Hello,

We are a home-goods brand that has its products made under contract. We want a simple robot vacuum cleaner for small flats with hard floors, for buyers who find today's robots too dear. It will sell for about 25 dollars, so we can pay no more than 8 dollars for it, packed. We expect to sell 200,000 a year.

It must pass under furniture with 65 mm of clearance, fit a carton 280 × 280 mm inside and weigh no more than 750 g. It should cross the floor at 0.15 m/s or more, run for 90 minutes on a charge and get away from walls and chair legs by itself. We want it to reach at least 20 mm beyond its body into corners, and to wipe the floor with something the owner can take off and wash. One press starts it and another stops it.

It should hold at least 100 ml of dust and be emptied from above without tools. With the machine open for emptying, nothing thicker than 8 mm may reach the fan.

It has to charge within 4 hours from the 5 V USB lead that we already pack with other products. The lead ends in a 3.5 × 1.35 mm barrel plug with a round grip 8 mm across. Owners must be able to change the battery with an ordinary screwdriver.

People will kick it and lean on it. Please allow for a 100 N knock on the front and a 50 N push down on the middle of the top. It should not mark furniture.

We change our accent colour every season, and this year's is a metallic pink. A new colour must not need new tools.

Processes and suppliers are up to you.

Kind regards,
Product management

## Design

**What 8 dollars leaves room for**

The price rules out most of what a robot usually carries. Each motor brings a lead, a driver and often gears with it, and each sensor brings wiring and software. So I count motors first. The fan needs its own, because it runs at thousands of rpm. Driving, steering and sweeping have to share whatever is left.

The main load cases are a 100 N knock on the front, 50 N on the top, and the moment when the robot is stuck against a wall.

**Steering with one motor**

The usual layout has two driven wheels, each with a motor and gearbox, and switches that report a collision. It steers well, but it needs a second drive train and a program to turn away. I choose a swivelling turret with two small wheels on one axle, driven by a vertical shaft through a bevel pair. The shaft's torque also tries to turn the turret. On open floor a dry friction ring holds the heading. When the body is blocked, the torque rises until the turret swings and the wheels find a free way. No wire crosses the swivel, so it can turn endlessly.

The turret stands 87 mm ahead of the centre and two free wheels stand 55 mm behind it, which is nearly a three-point stance and needs no suspension on a hard floor.

**Torque at the turret shaft**

Three spur stages of 12 to 48 teeth give 64 to 1, and the bevel pair of 18 to 12 speeds the axle up again, for 42.7 to 1 in all. At an estimated 5,900 rpm under load the 24 mm wheels run at 138 rpm, or 0.17 m/s.

Reckoned at this shaft, the drive is rated at 22 mN m and peaks at 90. On open floor I estimate 4 for rolling, 5 for the belts and 11 for the brushes (2 × 3 mN m × 175/92), which makes 20. That is close to the rating and rests on estimates, so the motor's current on open floor must be measured before the motor is settled.

The front carries about half of 5.9 N. The ring gives 0.19 × 3 N × 12.5 mm = 7 mN m, above the 4 that rolling puts on it. At a wall the tyres must scrub round as well: 0.7 × 3 N × 13.6 mm = 29. Ring and tyres thus yield at 36, and with belts and brushes the drive needs about 52, inside its peak. The wheels would spin at 0.7 × 3 × 12 × 1.5 = 38, so the margin between turning and spinning is thin. It is gone at a grip of 0.53, where both take 29; on a smoother floor the wheels spin first.

**Sweeping into corners**

Two side brushes 104 mm across sit at x = ±69, y = −74. They reach 28 mm past the rim on the diagonals. A gear train would have to span 62 mm to each brush, and a brush jammed with hair would stall the drive. Round rubber belts span it with one piece each and slip instead. A pair of equal gears on top of the gearbox makes the brushes turn opposite ways, so both sweep inward at the front. Pulleys of 9.5 and 20 mm give 175 rpm.

**Air through a low body**

The blower lies flat under the dust box. Air enters a 60 × 6 mm floor slot, passes over a weir into the box, rises through a filter in the box's cover and goes down a chimney into the fan. I expect 2 l/s at 160 Pa. Through 352 mm² of slot that is 5.7 m/s; a 10 mm slot would drop it to 3.5. Crumbs over 3 mm stay outside, because the mouth's lip is only that far above the floor.

The air takes 0.32 W (0.002 m³/s × 160 Pa). The motor delivers 0.9 mN m at 9,000 rpm, or 0.85 W, so a fan of 38% efficiency is enough. A ringed guard covers the inlet, with gaps of 6.8 mm at most.

The dust box lifts out from above. A drawer at the rear would meet the blower's inlet neck, which stands 10 mm higher than the box's underside. Ribs under the lid press the box on two sponge seals, so it needs no latch of its own.

**Knocks and leaning**

Because steering is mechanical, the bumper works no switch. It slides 3 mm against two light springs. Then its ends and a middle rib meet the top shell. On the rib, 100 N over 1.1 × 32.8 mm is 2.8 MPa, which is little for ABS.

A hand on the lid bends it until it rests on the dust box cover, 1.7 mm below. The box sinks on its seals and after 0.75 mm stands on the blower cover's screw heads.

**Walls, materials and tools**

At 200,000 a year the plastic parts are injection moulded. One cavity is enough: at 40 s a shot, 200,000 shots take 2,200 hours, and parts used twice take 4,400. Shells are ABS, mostly 1.8 mm thick. Each extra millimetre over the whole body adds about 140 g (1,350 cm² × 0.1 cm × 1.05 g/cm³), so 3 mm walls would take the estimated 600 g to nearly 770 and break the limit. The base carries the scroll, brush towers, cell pocket and wheel arches as its own walls, which saves parts; they are drafted to leave the tool.

Acetal and nylon gears alternate down the train, so that unlike plastics run together. Only the two equal top gears are both acetal, because they come from one mould. The four shafts are stainless steel, cold headed; turning them from bar would cost more. On three of them a collar stops a pressed gear, and the fourth has a head that keeps it under its bearing. Foam seals, filter and cloth are die cut. The lid and button are sprayed after moulding, so a new accent colour changes only the paint.

**Supply, boards and leads**

Running takes 2.8 W, so 90 minutes need 4.2 Wh. One 18650 cell of 1.2 Ah holds 4.4 Wh when new, but only 4.0 once it has lost a tenth of its capacity. So I choose one of 1.5 Ah, which may cost a little more. It holds 5.55 Wh, and after losing a fifth still 4.4 (1.5 × 3.7 × 0.8). A second cell would add cost and 40 g for time that nobody asked for.

The charging socket is at the side and the button is at the front, so there are two small boards. One has the socket, a linear charger for 0.5 A, the fuse and the lamp. The other has the switch, the controller and both motor drivers. Its firmware is to stop both motors if either one stalls. Keyed plugs join the leads, which run below the belts.

Motors, cell, belts, bristles, screws and connectors are bought.

**Assembly and service**

The gearbox with its turret is built on the bench and screwed over its well in the base. Brushes, belts, blower and charge board follow. The top shell arrives with panel and control board, its three plugs are pushed in, the bumper is hung on, and six screws from below close it. Dust box, lid, cell and cloth go in last.

The owner lifts the lid to empty the box. One screw frees the battery door, and the cell comes out with its plug on 45 mm of slack lead. The cloth peels off hook patches.

**Check against the brief**

- Height: met, 58 mm under 65.
- Carton: met, 250 × 252 mm with bristles in 280 × 280.
- Mass: about 600 g, an estimate to be weighed.
- Speed: 0.17 m/s worked out at 3.7 V, to be tested. Missed on a nearly empty cell: at 3.0 V the same load leaves 4,200 rpm (9,000 × 3.0/3.7 − 3,100), or 0.12 m/s against 0.15. A faster motor or an earlier cut-off must be worked out, with its effect on running time.
- Running time: 2.0 h worked out with a new cell and 1.6 h with one that has lost a fifth of its capacity, to be tested. The 2.8 W behind these figures leave out the floor sensors, so the current with them is to be measured.
- Escape from walls: to be tested, on smooth floors above all. For grips under 0.53 the friction ring must get smaller, yet still hold more than the 4 mN m of rolling, so this helps only down to a grip of about 0.3. Nothing returns the turret to ahead, so the path is random.
- Corner reach: met, 28 mm against 20. Along a wall beside it, the brush stops about 3 mm short of the body's side.
- Wiping: met, with a washable cloth, but it presses only with its own weight.
- One press to start and stop: provided for; the firmware is still to be written.
- Dust: met, about 120 ml below the weir against 100. Emptied from above without tools: met.
- Fan guard: met, gaps of 6.8 mm against 8.
- Charging: 3 h at full current, plus a slower end; to be timed.
- Charging lead: met, the port is 9 mm across for a grip of 8.
- Battery change: met, one screw, but it takes a small cross-head screwdriver.
- 100 N knock: the rib holds; the shell wall behind it and knocks beside the rib are to be tested.
- 50 N on top: to be tested.
- Furniture marks: to be tested; the bumper gives way at about 1 N.
- Accent colour: met, since only the paint changes and no tool.
- Price: not costed. The single drive motor, the bumper without switches, the single cell and the many-purpose base serve it.

Safety at stairs is missed: the model has no floor sensors, so the robot will fall down them, and 600 g can hurt someone below. Before release it must get sensors on all sides that stop it at an edge. Still to be worked out are the places where they see the floor past bristles and cloth, their leads to the control board and the distance the robot needs to stop. They also add to a price that is still to be costed. Whether it stops in time is to be tested, and as its motor runs one way only, it then stands there until someone moves it. Pick-up also rests on an estimated fan curve.

design.py (build123d, millimetres) builds the pieces and their assembly, and ends with product, the parts list, where each made piece names the folder of its shop programs. Its other words: bodies: what moves as one, the first standing still; joins: how the copies of a body hold; joints: a tree, each at 0 in the pose drawn; after: joints that move first; holds_by: the pair that keeps a setting, or hand, or load; loose: taken away before the rest moves; flexible: thin and springy; stops: copies that meet at the end of a range; couples: gears, screws, belts and cables; rolls: how it runs on the floor; springs: their two ends; cables: drawn only; order: each copy with the way it comes from, and how far; show: about six seconds of the product at work; comes_out: pulls right out; along: threaded on before the wire is fixed; in_place: wound, tied or threaded where it sits; limbs: a latch, tab or flap that bends as part of its piece; yearly: how many are made in a year; spec: the ratings, loads, sizes and flows of such a product; turn: leaves its place by turning; drives: what moves each axis. Part 1 of 3:

FILE: design.py
import math
from functools import cache

from build123d import *

# The front is -y and the robot's left is +x. Heights named _Z are above the floor.

# ---------------------------------------------------------------- body
R = 125
WALL = 1.8
THIN = 1.5  # wall of the inner mouldings
RIB = 1.1
DRAFT, PIN_DRAFT, SHUT_DRAFT = 0.7, 0.55, 3  # degrees
UNDER_Z = 7
FLOOR_Z = UNDER_Z + WALL
SKIRT_R, SKIRT_Z = 123.3, 12  # lower edge of the chamfer band
UNDER_R = 116.5  # flat of the underside
SPLIT_Z = 20  # top of the chamfer band, where base and top shell meet
RIM_R, RIM_Z = 124.5, 55.3
SHOULDER_Z = 56
DECK_R, DECK_Z = 111.5, 57
CEILING_Z = DECK_Z - WALL
SHELL_END_Y = -19.5  # ahead of this the walls step in behind the bumper
FRONT_R, FRONT_UNDER_R, FRONT_LEAN, LEDGE_Z = 119, 115.5, 0.4, 53.3
PANEL_Y, SEAM = -56, 0.5
PORT_Y, PORT_Z, PORT_D = 13, 26, 9  # lets in the 8 mm grip of a barrel plug
LAMP_Y, LAMP_Z, LAMP_D = 21, 28, 2.5

# ---------------------------------------------------------------- screws, all thread-forming
BIG = dict(d=2.6, length=8, pilot=2.1, clear=3, boss=5.4, head=4.9, high=2.15)
SMALL = dict(d=2.2, length=6.5, pilot=1.8, clear=2.6, boss=4.6, head=4.2, high=1.83)
CASE_SCREWS = [(s * x, y) for x, y in ((49, -95), (110, -6), (56, 95)) for s in (1, -1)]
CASE_SEAT_Z, CASE_BOSS_Z, CASE_WELL_D = 38, 39.8, 5.8
PANEL_SCREWS = [(s * x, y) for x, y in ((38.5, -95), (82, -62.5)) for s in (1, -1)]
PANEL_BOSS_Z = 49.5
PILOT_END_Z = 8.2  # floor of the pilots in the low bosses of the base
LOW_BOSS_Z = 14
REAR_RIBS, FRONT_RIBS = (112, 126, 140, 160), (21, 64, 74)  # degrees each way from ahead

# ---------------------------------------------------------------- lid and button
LID_R, LID_Y, LID_Z, LID_T = 90.5, -55, 58, 2
SEAT_Z = LID_Z - LID_T
LID_GAP = 0.5
NOTCH_Y, NOTCH_R = 86, 12
NOTCH_Z = 40
TAB_X, TAB_W, TAB_T, TAB_REACH = 43, 14, 2, 2.5  # two tabs hook under the front panel
LID_OPEN, LID_ROCK = 90, 0.4  # upright, its edge stands on the panel, the tabs are free and it lifts off
LATCH_Y, LATCH_W, LATCH_T, BARB, BARB_SLOPE, LATCH_OPEN = 86, 16, 1.5, 1, 32, 5.5
LATCH_GAP, LATCH_NOSE, LATCH_LEAD = 0.5, 1.2, 0.8  # arm and tip stand ahead of the window's chamfered edge
LID_RIBS, LID_RIB_L, LID_RIB_Z = [(52, 10), (-52, 10)], 86, 49
BUTTON_REAR, BUTTON_CORNER, BUTTON_FRONT_Y = (18, -79.7), (22.5, -95), -98
BUTTON_Y, BUTTON_Z, BUTTON_GAP, BUTTON_TRAVEL = -89, 57.3, 0.3, 0.25
BUTTON_PLAY = 0.4  # it rests on the switch, this far under the panel

# ---------------------------------------------------------------- bumper
BUMPER_IN_R, BUMPER_END_Y = 114.6, -22.5
BUMPER_TRAVEL = SHELL_END_Y - BUMPER_END_Y  # a knock shuts the gaps and goes into the top shell
GUIDE_PLAY = 0.4
TONGUE_X, TONGUE_W, TONGUE_Z, GUIDE_Y, GUIDE_D, GUIDE_Z = 92, 10, 17.8, -62, 4, 26.5
SPRING_X, SPRING_Y, SPRING_Z = 31, -108.5, 16
BLADE_T, BLADE_Z, BLADE_SLOT, CHEEK_GAP = 1.6, 12.2, 2.8, 0.4  # a blade of the bumper lifts each spring off the cheeks of its pocket
SPRING_D, SPRING_WIRE, SPRING_L, SPRING_FREE, SPRING_COILS = 5, 0.3, 13, 17, 7

# ---------------------------------------------------------------- wheels and turret
WHEEL_D, WHEEL_W, RIM_D, TREADS = 24, 8, 18, 20
AXLE_Z = WHEEL_D / 2
SHAFT_D, RUN_D, PRESS_D, PLAIN_PRESS_D = 2, 2.12, 1.94, 1.98  # bores that run, that grip a knurl, that grip a plain shaft
SEAT_D, SEAT_PRESS_D, COLLAR_D, COLLAR_H = 2.4, 2.34, 3.8, 0.7  # a gear in mid-shaft passes over the end's knurl and is pressed up to a collar
BLIND_T = 1  # a gear or wheel on a shaft's end is pressed to the floor of its bore
FLAT = 0.3  # on the drive motor's shaft
REAR_WHEELS, REAR_PIN_L, PIN_PLAY = [(71.5, 55), (-71.5, 55)], 20, 0.1
FINGER_TIP_X, FINGER_ROOT_X, FINGER_Z, FINGER_SLIT, FINGER_CATCH = 8, 17, 11, 1, 0.4  # a sprung finger of the base snaps under each end of a wheel pin
TURRET = (0, -87)
WELL_R, WELL_Z = 22, 25.5
DRIVE_WHEEL_X = 13.6
CARRIER_W, CARRIER_L, CARRIER_Z, CAP_SCREW_Y, CAP_Z = 18.6, 28, 22.6, 10.6, 4.6
JOURNAL_D, JOURNAL_Z, TURRET_PLAY = 7, 30, 0.4
# The robot's front rests on the carrier through a dry friction ring: its 7 mN m hold the heading against the 4 of open floor, and yield at a wall.
FRICTION_R, FRICTION_Z = 12.5, 25.1
BEVEL_MODULE, BEVEL_TEETH, AXLE_TEETH, BEVEL_SHIFT, BEVEL_BACKLASH = 0.8, 18, 12, 0.2, 0.16

# ---------------------------------------------------------------- gearbox; teeth and journals run in plastics grease
MODULE, PINION_TEETH, WHEEL_TEETH, SHIFT, ADDENDUM, BACKLASH = 0.5, 12, 48, 0.3, 1, 0.1
WHEEL_ADDENDUM = 1.05  # long teeth keep each stage in mesh through its bearings' play
TOP_MODULE, TOP_TEETH, TOP_GEAR_W = 0.7, 19, 2  # deep teeth, since the belts draw this pair apart by its bearings' play
CENTRES = MODULE * (PINION_TEETH + WHEEL_TEETH) / 2
TOP_X = TOP_MODULE * TOP_TEETH / 2
FIRST_ANGLE = 200  # from the second shaft to the first gear's pin
SECOND = (-TOP_X, TURRET[1] + math.sqrt(CENTRES ** 2 - TOP_X ** 2))
IDLER = (TOP_X, SECOND[1])
FIRST = (SECOND[0] + CENTRES * math.cos(math.radians(FIRST_ANGLE)), SECOND[1] + CENTRES * math.sin(math.radians(FIRST_ANGLE)))
MOTOR = (FIRST[0] - CENTRES, FIRST[1])
GEAR_W, GEAR_HUB_D, GEAR_ROOM_R, MOTOR_ROOM_R = 2.5, 4.2, 13.5, 13
TURRET_GEAR_Z, SECOND_GEAR_Z, FIRST_GEAR_Z = 31, 35, 40.5  # undersides of the three wheels
BOX_FLOOR_Z, BOX_TOP_Z = WELL_Z + THIN, 44.3
BOX_COVER_Z = BOX_TOP_Z + THIN
BEARING_Z, IDLER_BEARING_Z, END_PLAY = 42.3, 39.6, 0.2
MOTOR_Z = 38  # the drive motor's front
MOTOR_GRIP = 0.04  # the cover's open collar springs over the can's rounded edge by this much a side
COVER_SCREWS = [(-50.8, -78.6), (4.7, -62.3), (4.1, -102.3)]
GEARBOX_SCREWS = [(25.8, -87), (-16, -107.3), (-33, -58.5)]
TURRET_SHAFT_Z, SECOND_SHAFT_Z, SHAFT_TOP_Z, FIRST_PIN_Z, FIRST_PIN_L = 15.8, 26.9, 50.7, 29, 16

# ---------------------------------------------------------------- brushes
BRUSHES = [(69, -74), (-69, -74)]
BRUSH_ANGLES = (12, -8)  # of the foremost tuft, from ahead
TUFTS, BRUSH_R, FAN_W, BRISTLES = 4, 52, 15.5, 12
TUFT_D, TUFT_HOLE_D, TUFT_ROOT_R, TUFT_FREE_R, TUFT_Z, TIP_Z = 2.6, 2.5, 5.5, 11.5, 5.6, 0.6
TUFT_SLOPE = 15  # the sockets aim under the floor, which bends the tips up by 6
HUB_R, HUB_Z, HUB_TOP_Z, HEX_AF, HEX_Z, HUB_SEAT_Z = 11, 3, 11.7, 4.6, 6.4, 5
BRUSH_WELL_R, BRUSH_WELL_Z, TOWER_Z, SPINDLE_D = 12.6, 12, 47.4, 6.4  # the spindles run greased
BELT_D, BELT_Z, DRIVE_PULLEY_D, BRUSH_PULLEY_D, PULLEY_TOP_Z = 1.5, 49.3, 9.5, 20, 50.9

# ---------------------------------------------------------------- air path
# The blower draws about 2 l/s at 160 Pa: 5.7 m/s up the slot, and 0.45 m/s through the filter's 45 cm2.
SLOT_Y, SLOT_L, SLOT_W, MOUTH_Z, MOUTH_SCREW_X = -40, 60, 6, 3, 38
SCRAPER_Y, SCRAPER_L, SCRAPER_T, SCRAPER_Z, BAR_Y, BAR_W = -31, 62, 1.2, 0.2, -25.9, 11.4
BAR_SCREWS = [(x, BAR_Y) for x in (-24, 0, 24)]
BLOWER = (0, 30)
SCROLL, SCROLL_R = (3.5, 27.5), 35.5
DUCT = [(38.5, 33.4), (23, 125), (-17, 125), (10, 55)]
BLOWER_SCREWS = [(30, 0.3), (-23, 0.3), (-23, 54.7), (32.9, 82)]
EXHAUST_XS, EXHAUST_W = (-9, -3.5, 2, 7.5, 13, 18.5), 3.2
IMPELLER_R, IMPELLER_Z, VANES, INLET_R, INLET_Z = 29, 12.6, 15, 19, 34.6
FAN_MOTOR_Z = 24.3  # the blower motor's front
CLAMP_SCREW_Y, CLAMP_SEAT_Z, CLAMP_FOOT_Z = 16.8, 9.2, 10.7  # its clamp is screwed on from below
BIN_X, BIN_FRONT_Y, BIN_STEP_Y, BIN_REAR_Y, BIN_R = 63, -49, -13, 68, 20
BIN_LOW_Z, BIN_HIGH_Z, BIN_TOP_Z, WEIR_Z, BIN_LEAD = 20.9, 24.4, 52.8, 36, 1.2
CATCH_Z, CATCH_W, CATCH_OUT, LOOP_W, LOOP_T = 39.8, 5, 1, 12.6, 1.2  # loops of the cover snap under ribs of the box
FILTER_L, FILTER_W, FILTER_Y, FILTER_R, FILTER_HOLE_R = 94, 81, 20.5, 8, 19.5
FILTER_T, FILTER_SQUEEZE = 1, 0.2  # polyester fleece of 100 g/m2 that passes 1.5 m/s at 200 Pa
FRAME_T, FRAME_TOP_Z, FRAME_BARS_X, FRAME_BARS_Y = 1.4, 47.8, (-32, -16, 0, 16, 32), (0, 30)
LUG_W, LUG_CATCH, EAR_W, EAR_T, EAR_GAP = 4, 0.4, 8, 1.1, 1.4  # two lugs of the filter frame snap into ears of the cover
SEAL_W, SEAL_T, SEAL_SQUEEZE, BEAD_W = 5, 5, 1.6, 1.2  # closed-cell EPDM sponge, 10 kPa at 25%; a narrow bead of the box presses each seal with 4 N
PAD_D, PAD_BORE, PAD_T, PAD_SQUEEZE = 25.4, 19.4, 2, 0.6  # firm EVA foam under the blower motor
PATCHES, PATCH_L, PATCH_W, PATCH_T = [(55, -12), (-55, -12)], 25, 16, 2
CLOTH_L, CLOTH_W, CLOTH_T, CLOTH_Y = 142, 60, 2, -20  # held by its front edge, 3 above the floor
DRAPE_R, DRAPE_ANGLE = 20, 10  # the rest hangs down and wipes under its own weight

# ---------------------------------------------------------------- electrics
CELL_X, CELL_Y, CELL_D, CELL_L = -89, 2.7, 18.4, 67  # 18650 with its protection board
POCKET_W, POCKET_FRONT_Y, POCKET_REAR_Y, POCKET_Z, POCKET_DRAFT = 20.4, -43, 37, 27.5, 2.5
DOOR_T, DOOR_LAP, DOOR_TAB_W, DOOR_EAR_R, DOOR_SEAT_Z = 1.6, 2, 9, 4, 8.9
DOOR_SCREW = (CELL_X, 42.5)
CELL_SOCKET, CELL_SOCKET_TAIL, NEST_H, CELL_STOP_Z = (CELL_X, -36), 4, 3, 15
BOARD_T = 1.6
CONTROL_Z = 48  # underside of the control board
CONTROL_OUTLINE = [(-31, -82.5), (-31, -99), (-26, -104), (26, -104), (31, -99), (31, -82.5)]
CONTROL_SCREWS = [(27.5, -87), (-27.5, -87)]
SUPPLY_PLUG, MOTOR_PLUGS = (20, -86), [(20, -93), (20, -99.5)]  # blower, drive motor
SOCKET_X, SOCKET_FRONT, SOCKET_AXIS = 110.8, 10.8, 3.6  # barrel socket 3.5 x 1.35
SOCKET_TABS = [(0, 0, 90), (5, 0, 90), (2.5, 3.3, 0)]  # pin, sleeve, switch: x, y and the slot's angle
CHARGE_Z = PORT_Z - SOCKET_AXIS - BOARD_T
CHARGE_OUTLINE = [(86, 2), (120.8, 2), (120.8, 18), (117, 34), (86, 34)]
CHARGE_SCREWS = [(113, 5.5), (112, 30)]
CHARGE_PLUGS = [(90.5, 28.5), (90.5, 8)]  # cell, control board
LAMP_X, LED_PITCH = 113.5, 2.54
PH = dict(pitch=2, w=5.9, front=1.7, back=2.8, high=6, mated=8, pin=0.5, hole=0.75)  # JST PH, two ways, for the motors
XH = dict(pitch=2.5, w=7.4, front=2.35, back=3.4, high=7, mated=9.8, pin=0.64, hole=1)  # JST XH, two ways, for the supply
SWITCH_W, SWITCH_H, SWITCH_BODY_H, SWITCH_STEM_D = 6, 4.3, 3.5, 3.5
CAN_130 = dict(d=20.1, flats=15.1, long=25, cap=5, tabs=3, boss=6.1, boss_h=1.6, hub=1.9, shaft=9)
CAN_300 = dict(d=24.4, flats=24.4, long=12.3, cap=2.5, tabs=2.5, boss=6, boss_h=1.2, hub=1.7, shaft=7)
WIRE_D = 1.1
CELL_CLIPS, BLOWER_CLIP, DRIVE_CLIP = [(-40, -17), (0, -17), (40, -17)], (23, 25), (-40, -95)
WIRE_NOTCH_Y, WIRE_NOTCH_Z = 22, 16.5

CUT, KEEP = Mode.SUBTRACT, Mode.INTERSECT
UP = (Align.CENTER, Align.CENTER, Align.MIN)
DOWN = (Align.CENTER, Align.CENTER, Align.MAX)
ORIGIN = [(0, 0)]


# ================================================================ outlines
def lean(high, slope=DRAFT):
    """How far a drafted wall moves over that height."""
    return abs(high) * math.tan(math.radians(slope))


def polar(r, angle, about=(0, 0)):
    return about[0] + r * math.cos(math.radians(angle)), about[1] + r * math.sin(math.radians(angle))


def bearing(a, b):
    return math.degrees(math.atan2(b[1] - a[1], b[0] - a[0]))


def oblong(x0, x1, y0, y1, r=0):
    with BuildSketch() as outline:
        with Locations(((x0 + x1) / 2, (y0 + y1) / 2)):
            Rectangle(abs(x1 - x0), abs(y1 - y0))
        if r:
            fillet(outline.vertices(), r)
    return outline.sketch


def pads(places, w, h, r=0):
    return [oblong(x - w / 2, x + w / 2, y - h / 2, y + h / 2, r) for x, y in places]


def hull(*circles):
    """The outline drawn round circles (centre, radius) that are listed anticlockwise."""
    pairs = list(zip(circles, circles[1:] + circles[:1]))
    sides = [bearing(a, b) - math.degrees(math.acos((ra - rb) / math.dist(a, b))) for (a, ra), (b, rb) in pairs]
    with BuildSketch() as outline:
        with BuildLine():
            for ((a, ra), (b, rb)), side, following in zip(pairs, sides, sides[1:] + sides[:1]):
                Line(polar(ra, side, a), polar(rb, side, b))
                ThreePointArc(polar(rb, side, b), polar(rb, side + (following - side) % 360 / 2, b), polar(rb, following, b))
        make_face()
    return outline.sketch


def suction_slot(grow=0):
    end = (SLOT_L - SLOT_W) / 2
    return hull(((-end, SLOT_Y), SLOT_W / 2 + grow), ((end, SLOT_Y), SLOT_W / 2 + grow))


def segment(r, y, ahead):
    """The part of a disc ahead of the line y, or behind it."""
    with BuildSketch() as outline:
        Circle(r)
        with Locations((0, y)):
            Rectangle(4 * R, 4 * R, align=(Align.CENTER, Align.MIN if ahead else Align.MAX), mode=CUT)
    return outline.sketch


def button_outline(grow=0):
    (rear_x, rear_y), (corner_x, corner_y) = BUTTON_REAR, BUTTON_CORNER
    with BuildSketch() as outline:
        with BuildLine():
            Polyline((corner_x, corner_y), (rear_x, rear_y), (-rear_x, rear_y), (-corner_x, corner_y))
            ThreePointArc((-corner_x, corner_y), (0, BUTTON_FRONT_Y), (corner_x, corner_y))
        make_face()
        fillet(outline.vertices(), 3)
        if grow:
            offset(amount=grow)
    return outline.sketch


def can_outline(can, grow=0):
    """A motor's section, with its flats toward x."""
    with BuildSketch() as outline:
        Circle(can["d"] / 2 + grow)
        if can["flats"] < can["d"]:
            Rectangle(can["flats"] + 2 * grow, 2 * can["d"], mode=KEEP)
    return outline.sketch


def gearbox_outline(grow=0):
    return hull((TURRET, GEAR_ROOM_R + grow), (IDLER, GEAR_HUB_D + grow), (SECOND, GEAR_ROOM_R + grow), (MOTOR, MOTOR_ROOM_R + grow))


def scroll_outline(grow=0):
    with BuildSketch() as outline:
        with Locations(SCROLL):
            Circle(SCROLL_R)
        Polygon(*DUCT, align=None)
        if grow:
            offset(amount=grow, kind=Kind.INTERSECTION)
    return outline.sketch


def bin_outline(grow=0):
    return oblong(-BIN_X - grow, BIN_X + grow, BIN_FRONT_Y - grow, BIN_REAR_Y + grow, BIN_R + grow)


def collar_outline(grow):
    """Round the dust box and the loops of its cover."""
    x, y = BIN_X + 2.9 + grow, LOOP_W / 2 + 0.5 + grow
    return bin_outline(grow) + oblong(-x, x, -y, y)


def filter_outline(grow=0):
    return pads([(0, FILTER_Y)], FILTER_L + 2 * grow, FILTER_W + 2 * grow, FILTER_R + grow)[0]


def door_outline(grow=0):
    half_w = POCKET_W / 2 + DOOR_LAP + grow
    with BuildSketch() as outline:
        add(oblong(CELL_X - half_w, CELL_X + half_w, POCKET_FRONT_Y + 0.3 - grow, POCKET_REAR_Y + DOOR_LAP + grow, 1.5))
        add(hull(((CELL_X, POCKET_REAR_Y - DOOR_EAR_R), DOOR_EAR_R + grow), (DOOR_SCREW, DOOR_EAR_R + grow)))
    return outline.sketch


def flank(teeth, module, shift, addendum, backlash, steps):
    """(radius, half the tooth's angle) along an involute flank of 20 degrees, from the root to the tip."""
    pitch, pressure = module * teeth / 2, math.radians(20)
    base, root, tip = pitch * math.cos(pressure), pitch + module * (shift - 1.25), pitch + module * (shift + addendum)
    involute = lambda a: math.tan(a) - a
    half = (module * (math.pi / 2 + 2 * shift * math.tan(pressure)) - backlash / 2) / (2 * pitch) + involute(pressure)
    start = max(base, root)
    radii = [root] * (root < base) + [start + (tip - start) * k / steps for k in range(steps + 1)]
    return [(r, math.degrees(half - involute(math.acos(base / max(r, base))))) for r in radii]


def spur(teeth, shift=0, module=MODULE, addendum=ADDENDUM):
    """A spur gear's outline, with a tooth on +x."""
    side, step = flank(teeth, module, shift, addendum, BACKLASH, 2), 360 / teeth
    rising, falling = ([polar(r, s * a) for r, a in side] for s in (-1, 1))
    with BuildLine() as tooth:
        for points in (rising, falling):
            ThreePointArc(*points[-3:])
            if len(points) > 3:
                Line(*points[:2])
        Line(rising[-1], falling[-1])
        Line(falling[0], polar(side[0][0], step - side[0][1]))
    outline = Face(Wire([edge.rotate(Axis.Z, k * step) for k in range(teeth) for edge in tooth.edges()]))
    return outline if outline.normal_at().Z > 0 else -outline


def in_mesh(driver, driver_teeth, driver_turn, driven, driven_teeth):
    """The turn of a gear whose gap takes its driver's tooth."""
    line = bearing(driver, driven)
    return line + 180 - (0.5 - (line - driver_turn) * driver_teeth / 360) * 360 / driven_teeth


# ================================================================ features
def prism(outlines, z0, z1, slope=DRAFT, mode=Mode.ADD):
    """Extrudes outlines from z0 to z1; they narrow on the way by the draft."""
    way, solids = math.copysign(1, z1 - z0), []
    for outline in outlines if isinstance(outlines, list) else [outlines]:
        for face in outline.faces():
            solid = Solid.extrude(face.moved(Pos(0, 0, z0)), (0, 0, z1 - z0))
            sides = [f for f in solid.faces() if abs(f.normal_at().Z) < 0.5]
            solids.append(solid.draft(sides, Plane((0, 0, z0), z_dir=(0, 0, way)), slope) if slope else solid)
    add(solids, mode=mode)


def turned(profile, places=ORIGIN, mode=Mode.ADD):
    """Revolves a profile of (radius, z) corners about an upright axis at each place."""
    solid = Solid.revolve(Face(Wire.make_polygon([(r, 0, z) for r, z in profile])), 360, Axis.Z)
    add([solid.moved(Pos(x, y)) for x, y in places], mode=mode)


def posts(places, z0, z1, d, slope=DRAFT, mode=Mode.ADD):
    """Round posts or cored holes from z0 to z1, d across at z1."""
    turned([(0, z0), (d / 2 + lean(z1 - z0, slope), z0), (d / 2, z1), (0, z1)], places, mode)


def holes(places, z0, z1, d, lead=0):
    """Straight pin holes from the mouth at z0 to z1, with a lead-in chamfer."""
    mouth = [(d / 2 + lead, z0), (d / 2, z0 + math.copysign(lead, z1 - z0))] if lead else [(d / 2, z0)]
    turned([(0, z0), *mouth, (d / 2, z1), (0, z1)], places, CUT)


def pilots(places, z0, z1, size):
    """Cored holes for a screw, which have its pilot size a diameter in from the mouth at z0."""
    way, r = math.copysign(1, z1 - z0), size["pilot"] / 2 + lean(size["d"], PIN_DRAFT)
    turned([(0, z0), (r + 0.25, z0), (r, z0 + way * 0.25), (r - lean(z1 - z0, PIN_DRAFT), z1), (0, z1)], places, CUT)


def flatted_bore(z0, z1):
    """Grips a motor's shaft and its flat; the shaft enters at z0."""
    r = PLAIN_PRESS_D / 2
    with BuildPart() as bore:
        turned([(0, z0), (r + 0.3, z0), (r, z0 + 0.3), (r, z1), (0, z1)])
        prism(oblong(SHAFT_D / 2 - FLAT, SHAFT_D, -SHAFT_D, SHAFT_D), z0, z1, 0, CUT)
    add(bore.part, mode=CUT)


def across(corners, x0, x1, mode=Mode.ADD):
    """Extrudes a profile of (y, z) corners from x0 to x1."""
    add(Solid.extrude(Face(Wire.make_polygon([(x0, y, z) for y, z in corners])), (x1 - x0, 0, 0)), mode=mode)


def rods(centres, d, length, mode=Mode.ADD):
    """Cylinders that lie along x."""
    with Locations(*centres):
        Cylinder(d / 2, length, rotation=(0, 90, 0), mode=mode)


def belt_groove(d, z):
    """The corners of a 60 degree vee for the round belt, whose middle runs at diameter d."""
    return [(d / 2 + 0.6, z - 1.2), (d / 2 - 0.8, z - 0.4), (d / 2 - 0.8, z + 0.4), (d / 2 + 0.6, z + 1.2)]


def stepped(rear, front, y, z):
    """A round body with the rear profile behind y and the smaller front profile ahead of it; the step is drafted away from z."""
    with BuildPart() as body:
        turned(rear)
        across([(y, z), (y + lean(R), z + R), (2 * R, z + R), (2 * R, z - R), (y + lean(R), z - R)], -2 * R, 2 * R, KEEP)
        turned(front)
    return body.part


# ================================================================ base
@cache
def base_skin():
    rear = [(0, UNDER_Z), (UNDER_R, UNDER_Z), (SKIRT_R, SKIRT_Z), (R, SPLIT_Z), (0, SPLIT_Z)]
    front = [(0, UNDER_Z), (FRONT_UNDER_R, UNDER_Z), (FRONT_R, SPLIT_Z), (0, SPLIT_Z)]
    return stepped(rear, front, SHELL_END_Y, SPLIT_Z)


@cache
def base_room():
    rear = [(0, FLOOR_Z), (UNDER_R - 0.6, FLOOR_Z), (SKIRT_R - 1.6, SKIRT_Z + 1), (R - WALL, SPLIT_Z), (0, SPLIT_Z)]
    front = [(0, FLOOR_Z), (FRONT_UNDER_R - 1.4, FLOOR_Z), (FRONT_R - WALL, SPLIT_Z), (0, SPLIT_Z)]
    return stepped(rear, front, SHELL_END_Y + WALL, SPLIT_Z)


def rim_notches():
    """Ways through the front wall for the bumper's tongues and blades."""
    with BuildPart() as notches:
        prism(pads([(s * TONGUE_X, GUIDE_Y - 11) for s in (1, -1)], TONGUE_W + 0.4 + 2 * GUIDE_PLAY, 24), SPLIT_Z, TONGUE_Z)
        prism(pads([(s * SPRING_X, SPRING_Y - 4) for s in (1, -1)], BLADE_SLOT, 10), SPLIT_Z, BLADE_Z - 0.6)
    return notches.part


def exhaust_slots():
    with BuildPart() as slots:
        prism([oblong(x - EXHAUST_W / 2, x + EXHAUST_W / 2, DECK_R - 4, R + 2) for x in EXHAUST_XS], UNDER_Z, SPLIT_Z - 2.5)
    return slots.part


def cell_pocket(grow=0):
    with BuildPart() as pocket:
        prism(oblong(CELL_X - POCKET_W / 2 - grow, CELL_X + POCKET_W / 2 + grow, POCKET_FRONT_Y - grow, POCKET_REAR_Y + grow, 2 + grow), UNDER_Z + DOOR_T, POCKET_Z + grow, POCKET_DRAFT)
    return pocket.part


def cell_window():
    """Takes the door's tab and lets the cell's socket through; its wires slide on into a slit in the roof."""
    with BuildPart() as window:
        prism(pads([(CELL_X, POCKET_FRONT_Y - 1)], DOOR_TAB_W + 1.2, 8), POCKET_Z + 2 * THIN, UNDER_Z + DOOR_T + THIN)
        prism(oblong(CELL_X - XH["pitch"], CELL_X + XH["pitch"], POCKET_FRONT_Y, CELL_SOCKET[1] + 1.2), POCKET_Z + 2 * THIN, POCKET_Z - NEST_H, 0)
    return window.part


def wheel_arch(grow=0):
    half = WHEEL_D / 2 + 1.6 + grow
    with BuildPart() as arch:
        rods([(0, 0, AXLE_Z)], 2 * half + 0.6, 2 * WHEEL_W)
        Box(2 * WHEEL_W, 2 * half + 2, 2 * AXLE_Z)
        prism(pads(ORIGIN, WHEEL_W + 2 + 2 * grow, 2 * half), UNDER_Z, AXLE_Z + half + 1, mode=KEEP)
    return arch.part


PIN_ENDS = [Pos(*at) * Rot(0, 0, turn) for at in REAR_WHEELS for turn in (0, 180)]
PIN_ROOF_Z = AXLE_Z + SHAFT_D / 2 + THIN
FINGER_Y = SHAFT_D / 2 + PIN_PLAY  # the finger's face, from the pin's axis


def finger_window():
    """Frees the finger at a wheel pin's +x end, and opens the slot's roof over its barb."""
    with BuildPart() as window:
        prism(oblong(FINGER_TIP_X - FINGER_SLIT, FINGER_ROOT_X, FINGER_Y - FINGER_SLIT, FINGER_Y + THIN + FINGER_SLIT), UNDER_Z, PIN_ROOF_Z, -SHUT_DRAFT)
    return window.part


def pin_finger():
    """Its root runs on as a rib of the floor; the pin's end pushes its ramped barb aside."""
    barb_y, back_y = SHAFT_D / 2 - FINGER_CATCH, FINGER_Y + THIN / 2
    with BuildPart() as finger:
        prism(oblong(FINGER_TIP_X, FINGER_ROOT_X + 4, FINGER_Y, FINGER_Y + THIN), UNDER_Z, FINGER_Z)
        across([(FINGER_Y + 0.1, UNDER_Z + 1), (barb_y, FINGER_Z - 0.5), (barb_y, FINGER_Z), (back_y, FINGER_Z), (back_y, UNDER_Z + 1)], FINGER_TIP_X + 0.1, REAR_PIN_L / 2)
    return finger.part


def rim_ribs(angles, foot_r, rim_r):
    """Gussets of the rim; their tips stand inside the top shell and centre it."""
    tip = rim_r - WALL - 0.2
    with BuildPart() as ribs:
        prism([oblong(rim_r - 16, rim_r, -0.7, 0.7).rotate(Axis.Z, s * a - 90) for a in angles for s in (1, -1)], UNDER_Z, SPLIT_Z + 3)
        turned([(foot_r - 5, FLOOR_Z - 0.5), (foot_r, FLOOR_Z - 0.5), (rim_r - 3, SKIRT_Z + 0.3), (rim_r - 1, SPLIT_Z - 1), (tip, SPLIT_Z - 1), (tip, SPLIT_Z + 1), (tip - 0.6, SPLIT_Z + 2), (tip - 2.2, SPLIT_Z + 2)], mode=KEEP)
    return ribs.part


def spring_pockets():
    """Open from above: each spring is squeezed in between the back wall and two cheeks, and lies on the edges of the blade's slot."""
    front, back, half = SPRING_Y - CHEEK_GAP, SPRING_Y + SPRING_L, SPRING_D / 2
    xs, ledge_z = (SPRING_X, -SPRING_X), SPRING_Z - math.sqrt(half ** 2 - (BLADE_SLOT / 2) ** 2)
    with BuildPart() as pockets:
        prism([oblong(x - half - 1.8, x + half + 1.8, -R, back + THIN) for x in xs], FLOOR_Z, SPLIT_Z)
        add(base_room(), mode=KEEP)
        prism([oblong(x - half - 0.4, x + half + 0.4, front, back + 0.05) for x in xs], SPLIT_Z, ledge_z, mode=CUT)
        prism([oblong(x - BLADE_SLOT / 2, x + BLADE_SLOT / 2, front + 0.5, back - 0.5) for x in xs], ledge_z, FLOOR_Z, mode=CUT)
    return pockets.part


def scroll_wall():
    with BuildPart() as scroll:
        prism(scroll_outline(THIN + 0.1), FLOOR_Z, SPLIT_Z)
        prism(scroll_outline(), SPLIT_Z, FLOOR_Z, mode=CUT)
        add(base_room(), mode=KEEP)
        prism(pads([(SCROLL[0] + SCROLL_R, WIRE_NOTCH_Y)], 8, 3.4), SPLIT_Z, WIRE_NOTCH_Z, mode=CUT)
    return scroll.part


MOUTH_SCREWS = [(s * MOUTH_SCREW_X, SLOT_Y) for s in (1, -1)]
CLAMP_SCREWS = [(BLOWER[0], BLOWER[1] + s * CLAMP_SCREW_Y) for s in (1, -1)]
GUIDES = [(s * TONGUE_X, GUIDE_Y) for s in (1, -1)]
DOOR_EAR_Z = DOOR_SEAT_Z + THIN
PAD_Z = FAN_MOTOR_Z - CAN_300["long"] + PAD_SQUEEZE - PAD_T


def make_base():
    with BuildPart() as base:
        add(base_skin())
        add(base_room(), mode=CUT)
        add([rim_ribs(REAR_RIBS, UNDER_R - 0.5, R), rim_ribs(FRONT_RIBS, FRONT_UNDER_R - 1, FRONT_R), scroll_wall(), spring_pockets()])
        add([rim_notches(), exhaust_slots()], mode=CUT)

        # bumper guides, which take the tongues before the blades meet the springs
        r = GUIDE_D / 2
        turned([(0, FLOOR_Z), (r + lean(TONGUE_Z - FLOOR_Z), FLOOR_Z), (r - lean(GUIDE_Z - 1.5 - TONGUE_Z), GUIDE_Z - 1.5), (r - 1, GUIDE_Z), (0, GUIDE_Z)], GUIDES)
        prism(pads(GUIDES, TONGUE_W - 1, RIB + 0.2), FLOOR_Z, TONGUE_Z)

        # turret well and the gearbox's bosses
        posts([TURRET], FLOOR_Z, WELL_Z, 2 * (WELL_R + WALL))
        posts(GEARBOX_SCREWS, FLOOR_Z, WELL_Z, BIG["boss"])
        posts([TURRET], UNDER_Z, WELL_Z, 2 * WELL_R, mode=CUT)
        pilots(GEARBOX_SCREWS, WELL_Z, FLOOR_Z + 2, BIG)

        # brush wells and towers
        posts(BRUSHES, FLOOR_Z, BRUSH_WELL_Z + WALL, 2 * (BRUSH_WELL_R + WALL))
        posts(BRUSHES, BRUSH_WELL_Z, TOWER_Z, SPINDLE_D + 3.8)
        posts(BRUSHES, UNDER_Z, BRUSH_WELL_Z, 2 * BRUSH_WELL_R, mode=CUT)
        posts(BRUSHES, TOWER_Z, BRUSH_WELL_Z, SPINDLE_D + 0.3, mode=CUT)

        # suction slot, scraper slit and the low bosses
        prism(suction_slot(THIN + 0.15), UNDER_Z, FLOOR_Z, 0, CUT)
        prism(pads([(0, SCRAPER_Y)], SCRAPER_L + 0.6, SCRAPER_T + 0.4), UNDER_Z, FLOOR_Z, 0, CUT)
        posts(MOUTH_SCREWS + BAR_SCREWS, FLOOR_Z, LOW_BOSS_Z, SMALL["boss"])
        pilots(MOUTH_SCREWS + BAR_SCREWS, LOW_BOSS_Z, PILOT_END_Z, SMALL)

        # blower motor's seat, open toward its leads, sockets for the clamp's feet, and the cover's bosses
        turned([(PAD_BORE / 2, FLOOR_Z), (11.7, FLOOR_Z), (11.6, PAD_Z), (PAD_BORE / 2 + 0.1, PAD_Z)], [BLOWER])
        prism(pads([(BLOWER[0] + 10, BLOWER[1] - 3)], 7, 7), PAD_Z, FLOOR_Z, mode=CUT)
        posts(CLAMP_SCREWS, FLOOR_Z, CLAMP_FOOT_Z + 0.8, SMALL["boss"] + 2.8)
        holes(CLAMP_SCREWS, CLAMP_FOOT_Z + 0.8, CLAMP_FOOT_Z, SMALL["boss"] + 0.3, 0.4)
        holes(CLAMP_SCREWS, UNDER_Z, CLAMP_SEAT_Z, SMALL["head"] + 0.6)
        holes(CLAMP_SCREWS, CLAMP_SEAT_Z, CLAMP_FOOT_Z, SMALL["clear"])
        posts(BLOWER_SCREWS, FLOOR_Z, SPLIT_Z, BIG["boss"])
        pilots(BLOWER_SCREWS, SPLIT_Z, FLOOR_Z, BIG)

        # cell pocket and the recess of its door
        prism(door_outline(2.1), FLOOR_Z, UNDER_Z + DOOR_T + THIN, 0)
        add(cell_pocket(THIN))
        posts([DOOR_SCREW], FLOOR_Z, DOOR_EAR_Z + THIN, 2 * (DOOR_EAR_R + THIN))
        posts([DOOR_SCREW], DOOR_EAR_Z, DOOR_EAR_Z + 7.2, SMALL["boss"])
        prism(door_outline(0.4), UNDER_Z, UNDER_Z + DOOR_T, 0, CUT)
        holes([DOOR_SCREW], UNDER_Z, DOOR_EAR_Z, 2 * DOOR_EAR_R + 0.2)
        add(cell_pocket(), mode=CUT)
        pilots([DOOR_SCREW], DOOR_EAR_Z, DOOR_EAR_Z + 6, SMALL)

        # the cell's end stops, and a nest that parks the mated plug and socket, slit for their wires
        nest, beside = Pos(*CELL_SOCKET) * Rot(0, 0, 180), XH["w"] / 2 + 0.1
        prism([oblong(CELL_X + s * beside, CELL_X + s * (beside + 1.3), CELL_SOCKET[1] - 2, CELL_Y - CELL_L / 2 - 0.8) for s in (1, -1)], POCKET_Z + 0.3, CELL_STOP_Z)
        across([(CELL_SOCKET[1] - 2, POCKET_Z - NEST_H), (CELL_SOCKET[1] + 2.4, CELL_STOP_Z), (CELL_SOCKET[1] - 2, CELL_STOP_Z)], CELL_X - XH["w"], CELL_X + XH["w"], CUT)  # bares the plug's grip
        prism(nest * jst_body(XH, -1.2), POCKET_Z + 0.3, POCKET_Z - NEST_H)
        prism(nest * jst_body(XH, 0.04), POCKET_Z - NEST_H, POCKET_Z, 0, CUT)
        add(cell_window(), mode=CUT)

        # rear wheel arches, with slots that bear the pins and fingers that keep them in
        with Locations(*REAR_WHEELS):
            add(wheel_arch(THIN))
        prism(pads(REAR_WHEELS, REAR_PIN_L + 3.6, SHAFT_D + 2.8), FLOOR_Z, PIN_ROOF_Z)
        with Locations(*REAR_WHEELS):
            add(wheel_arch(), mode=CUT)
        seat_d, seat_z = SHAFT_D + PIN_PLAY, AXLE_Z - PIN_PLAY / 2
        rods([(x, y, seat_z) for x, y in REAR_WHEELS], seat_d, REAR_PIN_L + 0.4, CUT)
        prism(pads(REAR_WHEELS, REAR_PIN_L + 0.4, seat_d), seat_z, UNDER_Z, -DRAFT, CUT)
        add([end * finger_window() for end in PIN_ENDS], mode=CUT)
        add([end * pin_finger() for end in PIN_ENDS])

        # case screw wells, board posts and wire clips
        posts(CASE_SCREWS, FLOOR_Z, CASE_BOSS_Z + 1.2, CASE_WELL_D + 2.8)
        posts(CASE_SCREWS, UNDER_Z, CASE_SEAT_Z, CASE_WELL_D, mode=CUT)
        holes(CASE_SCREWS, CASE_BOSS_Z + 1.2, CASE_BOSS_Z, BIG["boss"] + 0.4, 0.4)
        holes(CASE_SCREWS, CASE_SEAT_Z, CASE_BOSS_Z, BIG["clear"])
        posts(CHARGE_SCREWS, FLOOR_Z, CHARGE_Z, SMALL["boss"])
        pilots(CHARGE_SCREWS, CHARGE_Z, FLOOR_Z, SMALL)
        jaws = pads([(0, s * (WIRE_D - 0.05 + RIB / 2)) for s in (1, -1)], 4, RIB)  # they pinch a pair of wires
        prism([place * jaw for place in [*(Pos(*at) for at in [*CELL_CLIPS, BLOWER_CLIP]), Pos(*DRIVE_CLIP) * Rot(0, 0, 90)] for jaw in jaws], FLOOR_Z, FLOOR_Z + 3, 0)
    return base.part


def make_battery_door():
    top, tab_z, end = UNDER_Z + DOOR_T, UNDER_Z + DOOR_T + THIN + 0.1, POCKET_FRONT_Y
    with BuildPart() as door:
        prism(door_outline(), UNDER_Z, top, 0)
        across([(end + 0.3, top), (end + 2.4, top), (end + 2.2, tab_z + DOOR_T), (end - 1.4, tab_z + DOOR_T), (end - 1.4, tab_z), (end + 0.3, tab_z)], CELL_X - DOOR_TAB_W / 2, CELL_X + DOOR_TAB_W / 2)
        posts([DOOR_SCREW], top, DOOR_EAR_Z, 2 * DOOR_EAR_R - 0.6)
        holes([DOOR_SCREW], UNDER_Z, DOOR_SEAT_Z, SMALL["head"] + 0.6)
        holes([DOOR_SCREW], DOOR_SEAT_Z, DOOR_EAR_Z, SMALL["clear"])
    return door.part


# ================================================================ top shell, front panel, button, lid, bumper
@cache
def shell_skin():
    rear = [(0, SPLIT_Z), (R, SPLIT_Z), (RIM_R, RIM_Z), (DECK_R - 1, SHOULDER_Z), (0, SHOULDER_Z)]
    front = [(0, SPLIT_Z), (FRONT_R, SPLIT_Z), (FRONT_R - FRONT_LEAN, LEDGE_Z), (0, LEDGE_Z)]
    with BuildPart() as skin:
        add(stepped(rear, front, SHELL_END_Y, SPLIT_Z))
        turned([(0, LEDGE_Z - 1), (DECK_R + 0.05, LEDGE_Z - 1), (DECK_R, DECK_Z - 0.2), (DECK_R - 0.2, DECK_Z), (0, DECK_Z)])
    return skin.part


@cache
def shell_room():
    inner = DECK_R - WALL
    rear = [(0, SPLIT_Z), (R - WALL, SPLIT_Z), (RIM_R - WALL, RIM_Z - WALL), (inner - 1, SHOULDER_Z - WALL), (0, SHOULDER_Z - WALL)]
    front = [(0, SPLIT_Z), (FRONT_R - WALL, SPLIT_Z), (FRONT_R - FRONT_LEAN - WALL, LEDGE_Z - THIN), (0, LEDGE_Z - THIN)]
    with BuildPart() as room:
        add(stepped(rear, front, SHELL_END_Y + WALL, SPLIT_Z))
        posts(ORIGIN, LEDGE_Z - WALL - 1, CEILING_Z, 2 * inner)
    return room.part


def port_holes():
    """The charging port and the window of the charge lamp."""
    with BuildPart() as ports:
        rods([(R, PORT_Y, PORT_Z)], PORT_D, 10)
        rods([(R, LAMP_Y, LAMP_Z)], LAMP_D, 10)
    return ports.part


TAB_XS, TAB_Y, TAB_Z = (TAB_X, -TAB_X), PANEL_Y - TAB_REACH, CEILING_Z - 0.1  # tips and tops of the lid's tabs
LATCH_Z = NOTCH_Z - THIN  # the ledge that the lid's barb catches
LATCH_TIP_Z = LATCH_Z - 5
SHELF_Z = CEILING_Z - WALL
BIN_COLLAR_Z = BIN_HIGH_Z + 5
CONTROL_WINDOW = (-32.5, 32.5, -105.5, PANEL_Y - 4)


def make_top_shell():
    seat_under, edge = SEAT_Z - WALL, PANEL_Y + SEAM
    with BuildPart() as shell:
        add(shell_skin())
        prism(segment(DECK_R + 1, edge, True), CEILING_Z, LID_Z, 0, CUT)  # shelf for the front panel
        prism(segment(LID_R + LID_GAP, PANEL_Y, False), SEAT_Z, LID_Z, 0, CUT)  # seat for the lid
        with BuildPart(mode=CUT):
            add(shell_room())
            prism(segment(DECK_R, edge + WALL, True), SHELF_Z, LID_Z, 0, CUT)
            prism(segment(LID_R + LID_GAP + WALL, edge, False), seat_under, LID_Z, 0, CUT)

        # collar round the dust box with its lead-in, window over the control board
        prism(collar_outline(0.5 + THIN + 0.1), seat_under + 0.5, BIN_COLLAR_Z)
        prism(collar_outline(0.7), BIN_COLLAR_Z, SEAT_Z, -DRAFT, CUT)
        prism(collar_outline(0.8 + BIN_LEAD), SEAT_Z, SEAT_Z - 1.5 * BIN_LEAD, 40, CUT)
        prism(oblong(*CONTROL_WINDOW, 6), SHELF_Z, DECK_Z, 0, CUT)

        # windows for the lid's tabs; their front edges take the latch's push
        prism([oblong(x - TAB_W / 2 - 0.5, x + TAB_W / 2 + 0.5, TAB_Y - 0.15, LID_Y + TAB_T + 1.6) for x in TAB_XS], SHELF_Z, SEAT_Z, 0, CUT)

        # finger notch, with the window that the latch passes
        posts([(0, NOTCH_Y)], CEILING_Z, LATCH_Z, 2 * (NOTCH_R + THIN))
        posts([(0, NOTCH_Y)], DECK_Z, NOTCH_Z, 2 * NOTCH_R, mode=CUT)
        prism(oblong(-LATCH_W / 2 - 0.6, LATCH_W / 2 + 0.6, LATCH_Y - 4, LATCH_Y), LATCH_Z, NOTCH_Z, 0, CUT)
        across([(LATCH_Y, NOTCH_Z - LATCH_LEAD), (LATCH_Y + LATCH_LEAD, NOTCH_Z), (LATCH_Y, NOTCH_Z)], -LATCH_W / 2 - 0.6, LATCH_W / 2 + 0.6, CUT)

        # bosses of the case screws, cups for the panel's bosses
        posts(CASE_SCREWS[:2], SHELF_Z + 0.5, CASE_BOSS_Z, BIG["boss"])
        posts(CASE_SCREWS[2:], CEILING_Z + 0.2, CASE_BOSS_Z, BIG["boss"])
        pilots(CASE_SCREWS[:2], CASE_BOSS_Z, SHELF_Z, BIG)
        pilots(CASE_SCREWS[2:], CASE_BOSS_Z, SHOULDER_Z - 1.2, BIG)
        posts(PANEL_SCREWS, SHELF_Z, PANEL_BOSS_Z - 1.2, SMALL["boss"] + 3)
        posts(PANEL_SCREWS, CEILING_Z, PANEL_BOSS_Z, SMALL["boss"] + 0.3, mode=CUT)
        holes(PANEL_SCREWS, PANEL_BOSS_Z - 1.2, PANEL_BOSS_Z, SMALL["clear"])
        add(port_holes(), mode=CUT)
    return shell.part


def make_front_panel():
    board_top = CONTROL_Z + BOARD_T
    with BuildPart() as panel:
        prism(segment(DECK_R, PANEL_Y, True), CEILING_Z, DECK_Z, 0)
        chamfer(panel.edges().group_by(Axis.Z)[-1], 0.2)
        prism(button_outline(BUTTON_GAP), CEILING_Z, DECK_Z, 0, CUT)
        posts(PANEL_SCREWS, CEILING_Z, PANEL_BOSS_Z, SMALL["boss"])
        posts(CONTROL_SCREWS, CEILING_Z, board_top, SMALL["boss"])
        pilots(PANEL_SCREWS, PANEL_BOSS_Z, DECK_Z - 1.2, SMALL)
        pilots(CONTROL_SCREWS, board_top, DECK_Z - 1.2, SMALL)
    return panel.part


def make_button():
    flange_z, crown_z = CEILING_Z - BUTTON_PLAY, BUTTON_Z - 1.4
    with BuildPart() as button:
        prism(button_outline(), flange_z, BUTTON_Z, 0)
        fillet(button.edges().group_by(Axis.Z)[-1], 0.3)
        prism(button_outline(1.4), flange_z - 1, flange_z, 0)
        prism(button_outline(-1.3), flange_z - 1, crown_z, 0, CUT)
        posts([(0, BUTTON_Y)], crown_z, CONTROL_Z + BOARD_T + SWITCH_H, 2.6)
    return button.part


def make_lid():
    under, slope = TAB_Z - TAB_T, math.tan(math.radians(BARB_SLOPE))
    tab = [(LID_Y, SEAT_Z), (LID_Y, TAB_Z), (TAB_Y, TAB_Z), (TAB_Y, under + 0.8), (TAB_Y + 0.8, under), (LID_Y + 1, under), (LID_Y + TAB_T, under + 1), (LID_Y + TAB_T, SEAT_Z)]
    root = -LATCH_GAP - 0.5
    ramp = [(LATCH_Y + y, LATCH_Z - 0.02 - y * slope) for y in (root, BARB)]
    nose = [(LATCH_Y + BARB, LATCH_Z - 1.1), (LATCH_Y - LATCH_NOSE, LATCH_TIP_Z)]
    with BuildPart() as lid:
        with BuildSketch(mode=Mode.PRIVATE) as outline:
            add(segment(LID_R, LID_Y, False))
            fillet(outline.vertices().group_by(Axis.Y)[0], 1.5)
        prism(outline.sketch, SEAT_Z, LID_Z, 0)
        fillet(lid.edges().group_by(Axis.Z)[-1], 0.5)
        for x in TAB_XS:
            across(tab, x - TAB_W / 2, x + TAB_W / 2)

        # the latch shuts with about 6 N and lets go at about 8 N, on top of the 2 N with which the seals lift it
        prism(oblong(-LATCH_W / 2, LATCH_W / 2, LATCH_Y - LATCH_GAP - LATCH_T, LATCH_Y - LATCH_GAP), SEAT_Z, LATCH_TIP_Z)
        across([*ramp, nose[0], (LATCH_Y + root, LATCH_TIP_Z)], 0.5 - LATCH_W / 2, LATCH_W / 2 - 0.5)
        across([*nose, (LATCH_Y + BARB, LATCH_TIP_Z)], -LATCH_W, LATCH_W, CUT)

        # ribs that stiffen it and hold the dust box on its seals
        prism(pads(LID_RIBS, RIB + 0.1, LID_RIB_L), SEAT_Z, LID_RIB_Z)
    return lid.part


def spring_blades():
    """Each comes down ahead of a spring: its ramp pushes the spring off the cheeks, and its finger keeps it in the pocket."""
    root_y, tip_y, top, finger_z = WALL - R + 2, SPRING_Y + 6, SPLIT_Z - 0.2, SPRING_Z + SPRING_D / 2 + 0.15
    with BuildPart() as blades:
        with BuildSketch(Plane.XZ.offset(-root_y)):
            with Locations(*[(s * SPRING_X, (BLADE_Z + top) / 2) for s in (1, -1)]):
                Rectangle(BLADE_T, top - BLADE_Z)
        extrude(amount=root_y - tip_y, taper=0.5)
        across([(SPRING_Y - 2 * CHEEK_GAP, BLADE_Z), (SPRING_Y, SPRING_Z - SPRING_D / 2), (SPRING_Y, finger_z - 0.05), (tip_y, finger_z + 0.05), (tip_y, BLADE_Z)], -R, R, CUT)
        posts(ORIGIN, 0, LID_Z, 2 * (R - WALL + 0.3), 0, KEEP)
    return blades.part


def make_bumper():
    lip = [(SKIRT_R + 0.3, SKIRT_Z + 1.5), (SKIRT_R + 1.3, SKIRT_Z + 1.3), (SKIRT_R + 1.1, SKIRT_Z + 0.15), (SKIRT_R - WALL, SKIRT_Z)]
    flange = [(RIM_R - WALL, RIM_Z - WALL), (BUMPER_IN_R, SHOULDER_Z + 0.1 - WALL), (BUMPER_IN_R, SHOULDER_Z + 0.1), (RIM_R, RIM_Z)]
    with BuildPart() as bumper:
        turned([(R, SPLIT_Z), *lip, (R - WALL, SPLIT_Z), *flange])
        prism(oblong(-2 * R, 2 * R, BUMPER_END_Y, 2 * R), 0, LID_Z, 0, CUT)

        # slotted tongues, drafted along y
        root_y, tip_y, thick = GUIDE_Y - 28, GUIDE_Y + 5, SPLIT_Z - TONGUE_Z - 0.3
        for x, y in GUIDES:
            with BuildSketch(Plane.XZ.offset(-root_y), mode=Mode.PRIVATE) as root:
                with Locations((x, TONGUE_Z + thick / 2)):
                    Rectangle(TONGUE_W + 0.2, thick + 0.1)
            tongue = extrude(root.sketch, root_y - tip_y, taper=0.5, mode=Mode.PRIVATE)
            add(tongue & Solid.make_cylinder(R - WALL + 0.3, LID_Z))
        add(guide_slots(), mode=CUT)

        # a rib behind its middle meets the top shell when its two ends do
        foot, head = SPLIT_Z + 0.5, LEDGE_Z + 0.7
        across([(-FRONT_R - BUMPER_TRAVEL, foot), (FRONT_LEAN - FRONT_R - BUMPER_TRAVEL, head), (1.6 - R, head), (1.6 - R, foot)], -RIB / 2, RIB / 2)

        add(spring_blades())
    return bumper.part

def guide_slots():
    """Longer than the travel, so that the posts take no knock."""
    r = GUIDE_D / 2 + GUIDE_PLAY
    with BuildPart() as slots:
        prism([hull(((x, y - BUMPER_TRAVEL - 0.2), r), ((x, y - GUIDE_PLAY), r)) for x, y in GUIDES], TONGUE_Z - 1, SPLIT_Z + 1, 0)
    return slots.part


def make_bumper_spring():
    # the coil's envelope at its fitted length
    with BuildPart() as spring:
        Cylinder(SPRING_D / 2, SPRING_L, align=UP)
        Cylinder(SPRING_D / 2 - SPRING_WIRE, SPRING_L, align=UP, mode=CUT)
    return spring.part


# ================================================================ gearbox
def make_gearbox_housing():
    rear_z = MOTOR_Z - CAN_130["long"]
    at_motor = Pos(*MOTOR)
    with BuildPart() as housing:
        with BuildSketch(mode=Mode.PRIVATE) as plate:
            add(gearbox_outline(THIN + 0.6))
            with Locations(TURRET):
                Circle(WELL_R + WALL)
            with Locations(*COVER_SCREWS):
                Circle(SMALL["boss"] / 2 + 0.6)
            for screw, root in zip(GEARBOX_SCREWS, (TURRET, TURRET, (GEARBOX_SCREWS[2][0], MOTOR[1]))):
                add(hull((root, 5), (screw, 3.4)))
        prism(plate.sketch, WELL_Z, BOX_FLOOR_Z, 0)
        prism(gearbox_outline(THIN + 0.1), BOX_FLOOR_Z, BOX_TOP_Z)
        posts(COVER_SCREWS, BOX_FLOOR_Z, BOX_TOP_Z, SMALL["boss"])
        prism(gearbox_outline(), BOX_TOP_Z, BOX_FLOOR_Z, mode=CUT)
        turned([(WELL_R - 1.4, WELL_Z), (WELL_R - 0.1, WELL_Z), (WELL_R - 0.1, WELL_Z - 1), (WELL_R - 0.5, WELL_Z - 1.4), (WELL_R - 1.4, WELL_Z - 1.4)], [TURRET])  # pilot in the well

        # motor cup, open under the terminals
        prism(at_motor * can_outline(CAN_130, THIN + 0.1), WELL_Z, rear_z - THIN)
        prism(at_motor * can_outline(CAN_130, 0.25), BOX_FLOOR_Z, rear_z, mode=CUT)
        prism(pads([MOTOR], 8, 16.6, 1), rear_z - THIN, rear_z, 0, CUT)

        # friction ring, turret journal, second shaft's bearing, first gear's post
        turned([(FRICTION_R - 1.7, WELL_Z), (FRICTION_R - 1.5, FRICTION_Z), (FRICTION_R + 1.5, FRICTION_Z), (FRICTION_R + 1.7, WELL_Z)], [TURRET])
        posts([TURRET], BOX_FLOOR_Z, JOURNAL_Z, JOURNAL_D + 3)
        posts([TURRET], WELL_Z, CARRIER_Z + TURRET_PLAY, JOURNAL_D + 3)
        posts([SECOND], BOX_FLOOR_Z, JOURNAL_Z, GEAR_HUB_D + 0.4)
        posts([FIRST], BOX_FLOOR_Z, SECOND_GEAR_Z - 0.6, GEAR_HUB_D + 0.4)
        holes([TURRET], CARRIER_Z + TURRET_PLAY, JOURNAL_Z, JOURNAL_D + 0.2, 0.3)
        holes([SECOND], JOURNAL_Z, SECOND_SHAFT_Z - 2 * END_PLAY, RUN_D, 0.3)
        holes([FIRST], SECOND_GEAR_Z - 0.6, FIRST_PIN_Z, PLAIN_PRESS_D, 0.3)
        pilots(COVER_SCREWS, BOX_TOP_Z, BOX_TOP_Z - SMALL["length"], SMALL)
        posts(COVER_SCREWS, WELL_Z, BOX_TOP_Z - SMALL["length"] - THIN, SMALL["boss"] - 2, mode=CUT)
        holes(GEARBOX_SCREWS, WELL_Z, BOX_FLOOR_Z, BIG["clear"])
    return housing.part


def make_gearbox_cover():
    at_motor = Pos(*MOTOR)
    with BuildPart() as cover:
        # collar that grips the motor and holds it down, open toward the first gear
        prism(at_motor * can_outline(CAN_130, 1.4), BOX_TOP_Z, MOTOR_Z - 2.5)
        prism(at_motor * can_outline(CAN_130, -1.5), MOTOR_Z, BOX_TOP_Z, mode=CUT)
        prism(at_motor * can_outline(CAN_130, -MOTOR_GRIP), MOTOR_Z - 2.5, MOTOR_Z + END_PLAY, 0, CUT)
        prism(oblong(MOTOR[0] + 4.5, MOTOR[0] + 20, MOTOR[1] - 20, MOTOR[1] + 20), MOTOR_Z - 2.5, BOX_TOP_Z, mode=CUT)
        prism(oblong(MOTOR[0], MOTOR[0] + 20, MOTOR[1] - 7.6, MOTOR[1] + 7.6), MOTOR_Z - 2.5, BOX_TOP_Z, mode=CUT)

        with BuildSketch(mode=Mode.PRIVATE) as plate:
            add(gearbox_outline(THIN))
            with Locations(*COVER_SCREWS):
                Circle(SMALL["boss"] / 2 + 0.2)
        prism(plate.sketch, BOX_TOP_Z, BOX_COVER_Z, 0)
        prism(gearbox_outline(-0.1) - gearbox_outline(-1.1), BOX_TOP_Z, BOX_TOP_Z - 1, 5)  # pilot in the housing
        posts([TURRET, SECOND], BOX_TOP_Z, BEARING_Z, GEAR_HUB_D + 0.4)
        posts([IDLER], BOX_TOP_Z, IDLER_BEARING_Z, GEAR_HUB_D + 0.4)
        holes([TURRET, SECOND], BEARING_Z, BOX_COVER_Z, RUN_D, 0.3)
        holes([IDLER], IDLER_BEARING_Z, BOX_COVER_Z, RUN_D, 0.3)
        holes([FIRST], BOX_TOP_Z, FIRST_PIN_Z + FIRST_PIN_L + 0.1, SHAFT_D + 0.1, 0.2)
        holes([MOTOR], BOX_TOP_Z, BOX_COVER_Z, SHAFT_D + 1)
        holes(COVER_SCREWS, BOX_TOP_Z, BOX_COVER_Z, SMALL["clear"])
    return cover.part


MOTOR_PINION_Z, MOTOR_PINION_W = MOTOR_Z + CAN_130["hub"], 4


def make_motor_pinion():
    with BuildPart() as pinion:
        prism(spur(PINION_TEETH, SHIFT), 0, MOTOR_PINION_W, 0)
        flatted_bore(0, MOTOR_PINION_W)  # it stops on the end of the shaft's flat
    return pinion.part


def spur_wheel(hub_top, hub_d):
    """A 48-tooth wheel on z = 0 with a recessed web, and its hub up to hub_top."""
    prism(spur(WHEEL_TEETH, -SHIFT, MODULE, WHEEL_ADDENDUM), 0, GEAR_W, 0)
    turned([(3.4, GEAR_W), (3.8, THIN), (9.6, THIN), (10, GEAR_W)], mode=CUT)
    posts(ORIGIN, GEAR_W, hub_top, hub_d)


def make_first_gear():
    low, top = SECOND_GEAR_Z - 0.6 - FIRST_GEAR_Z, BOX_TOP_Z - END_PLAY - FIRST_GEAR_Z
    with BuildPart() as gear:
        spur_wheel(top, GEAR_HUB_D)
        prism(spur(PINION_TEETH, SHIFT), low, 0, 0)
        holes(ORIGIN, low, top, RUN_D + 0.05, 0.3)
    return gear.part


SECOND_SEAT_Z = JOURNAL_Z + END_PLAY / 2 + COLLAR_H  # the faces of the collars that the gears stop on
TURRET_SEAT_Z = BEARING_Z - TURRET_PLAY - COLLAR_H
PINION_SEAT_X = 1


def make_second_gear():
    low, top = SECOND_SEAT_Z - SECOND_GEAR_Z, BEARING_Z - 2 * END_PLAY - SECOND_GEAR_Z
    with BuildPart() as gear:
        spur_wheel(top, GEAR_HUB_D + 0.3)
        prism(spur(PINION_TEETH, SHIFT), low, 0, 0)
        holes(ORIGIN, low, top, SEAT_PRESS_D, 0.3)
    return gear.part


def make_turret_gear():
    low, top = JOURNAL_Z + TURRET_PLAY - TURRET_GEAR_Z, TURRET_SEAT_Z - TURRET_GEAR_Z
    with BuildPart() as gear:
        spur_wheel(top, GEAR_HUB_D + 0.3)
        posts(ORIGIN, 0, low, JOURNAL_D + 2)  # carries the turret when the robot is lifted
        holes(ORIGIN, top, low, SEAT_PRESS_D, 0.3)
    return gear.part


TOP_GEAR_Z = BOX_COVER_Z + END_PLAY
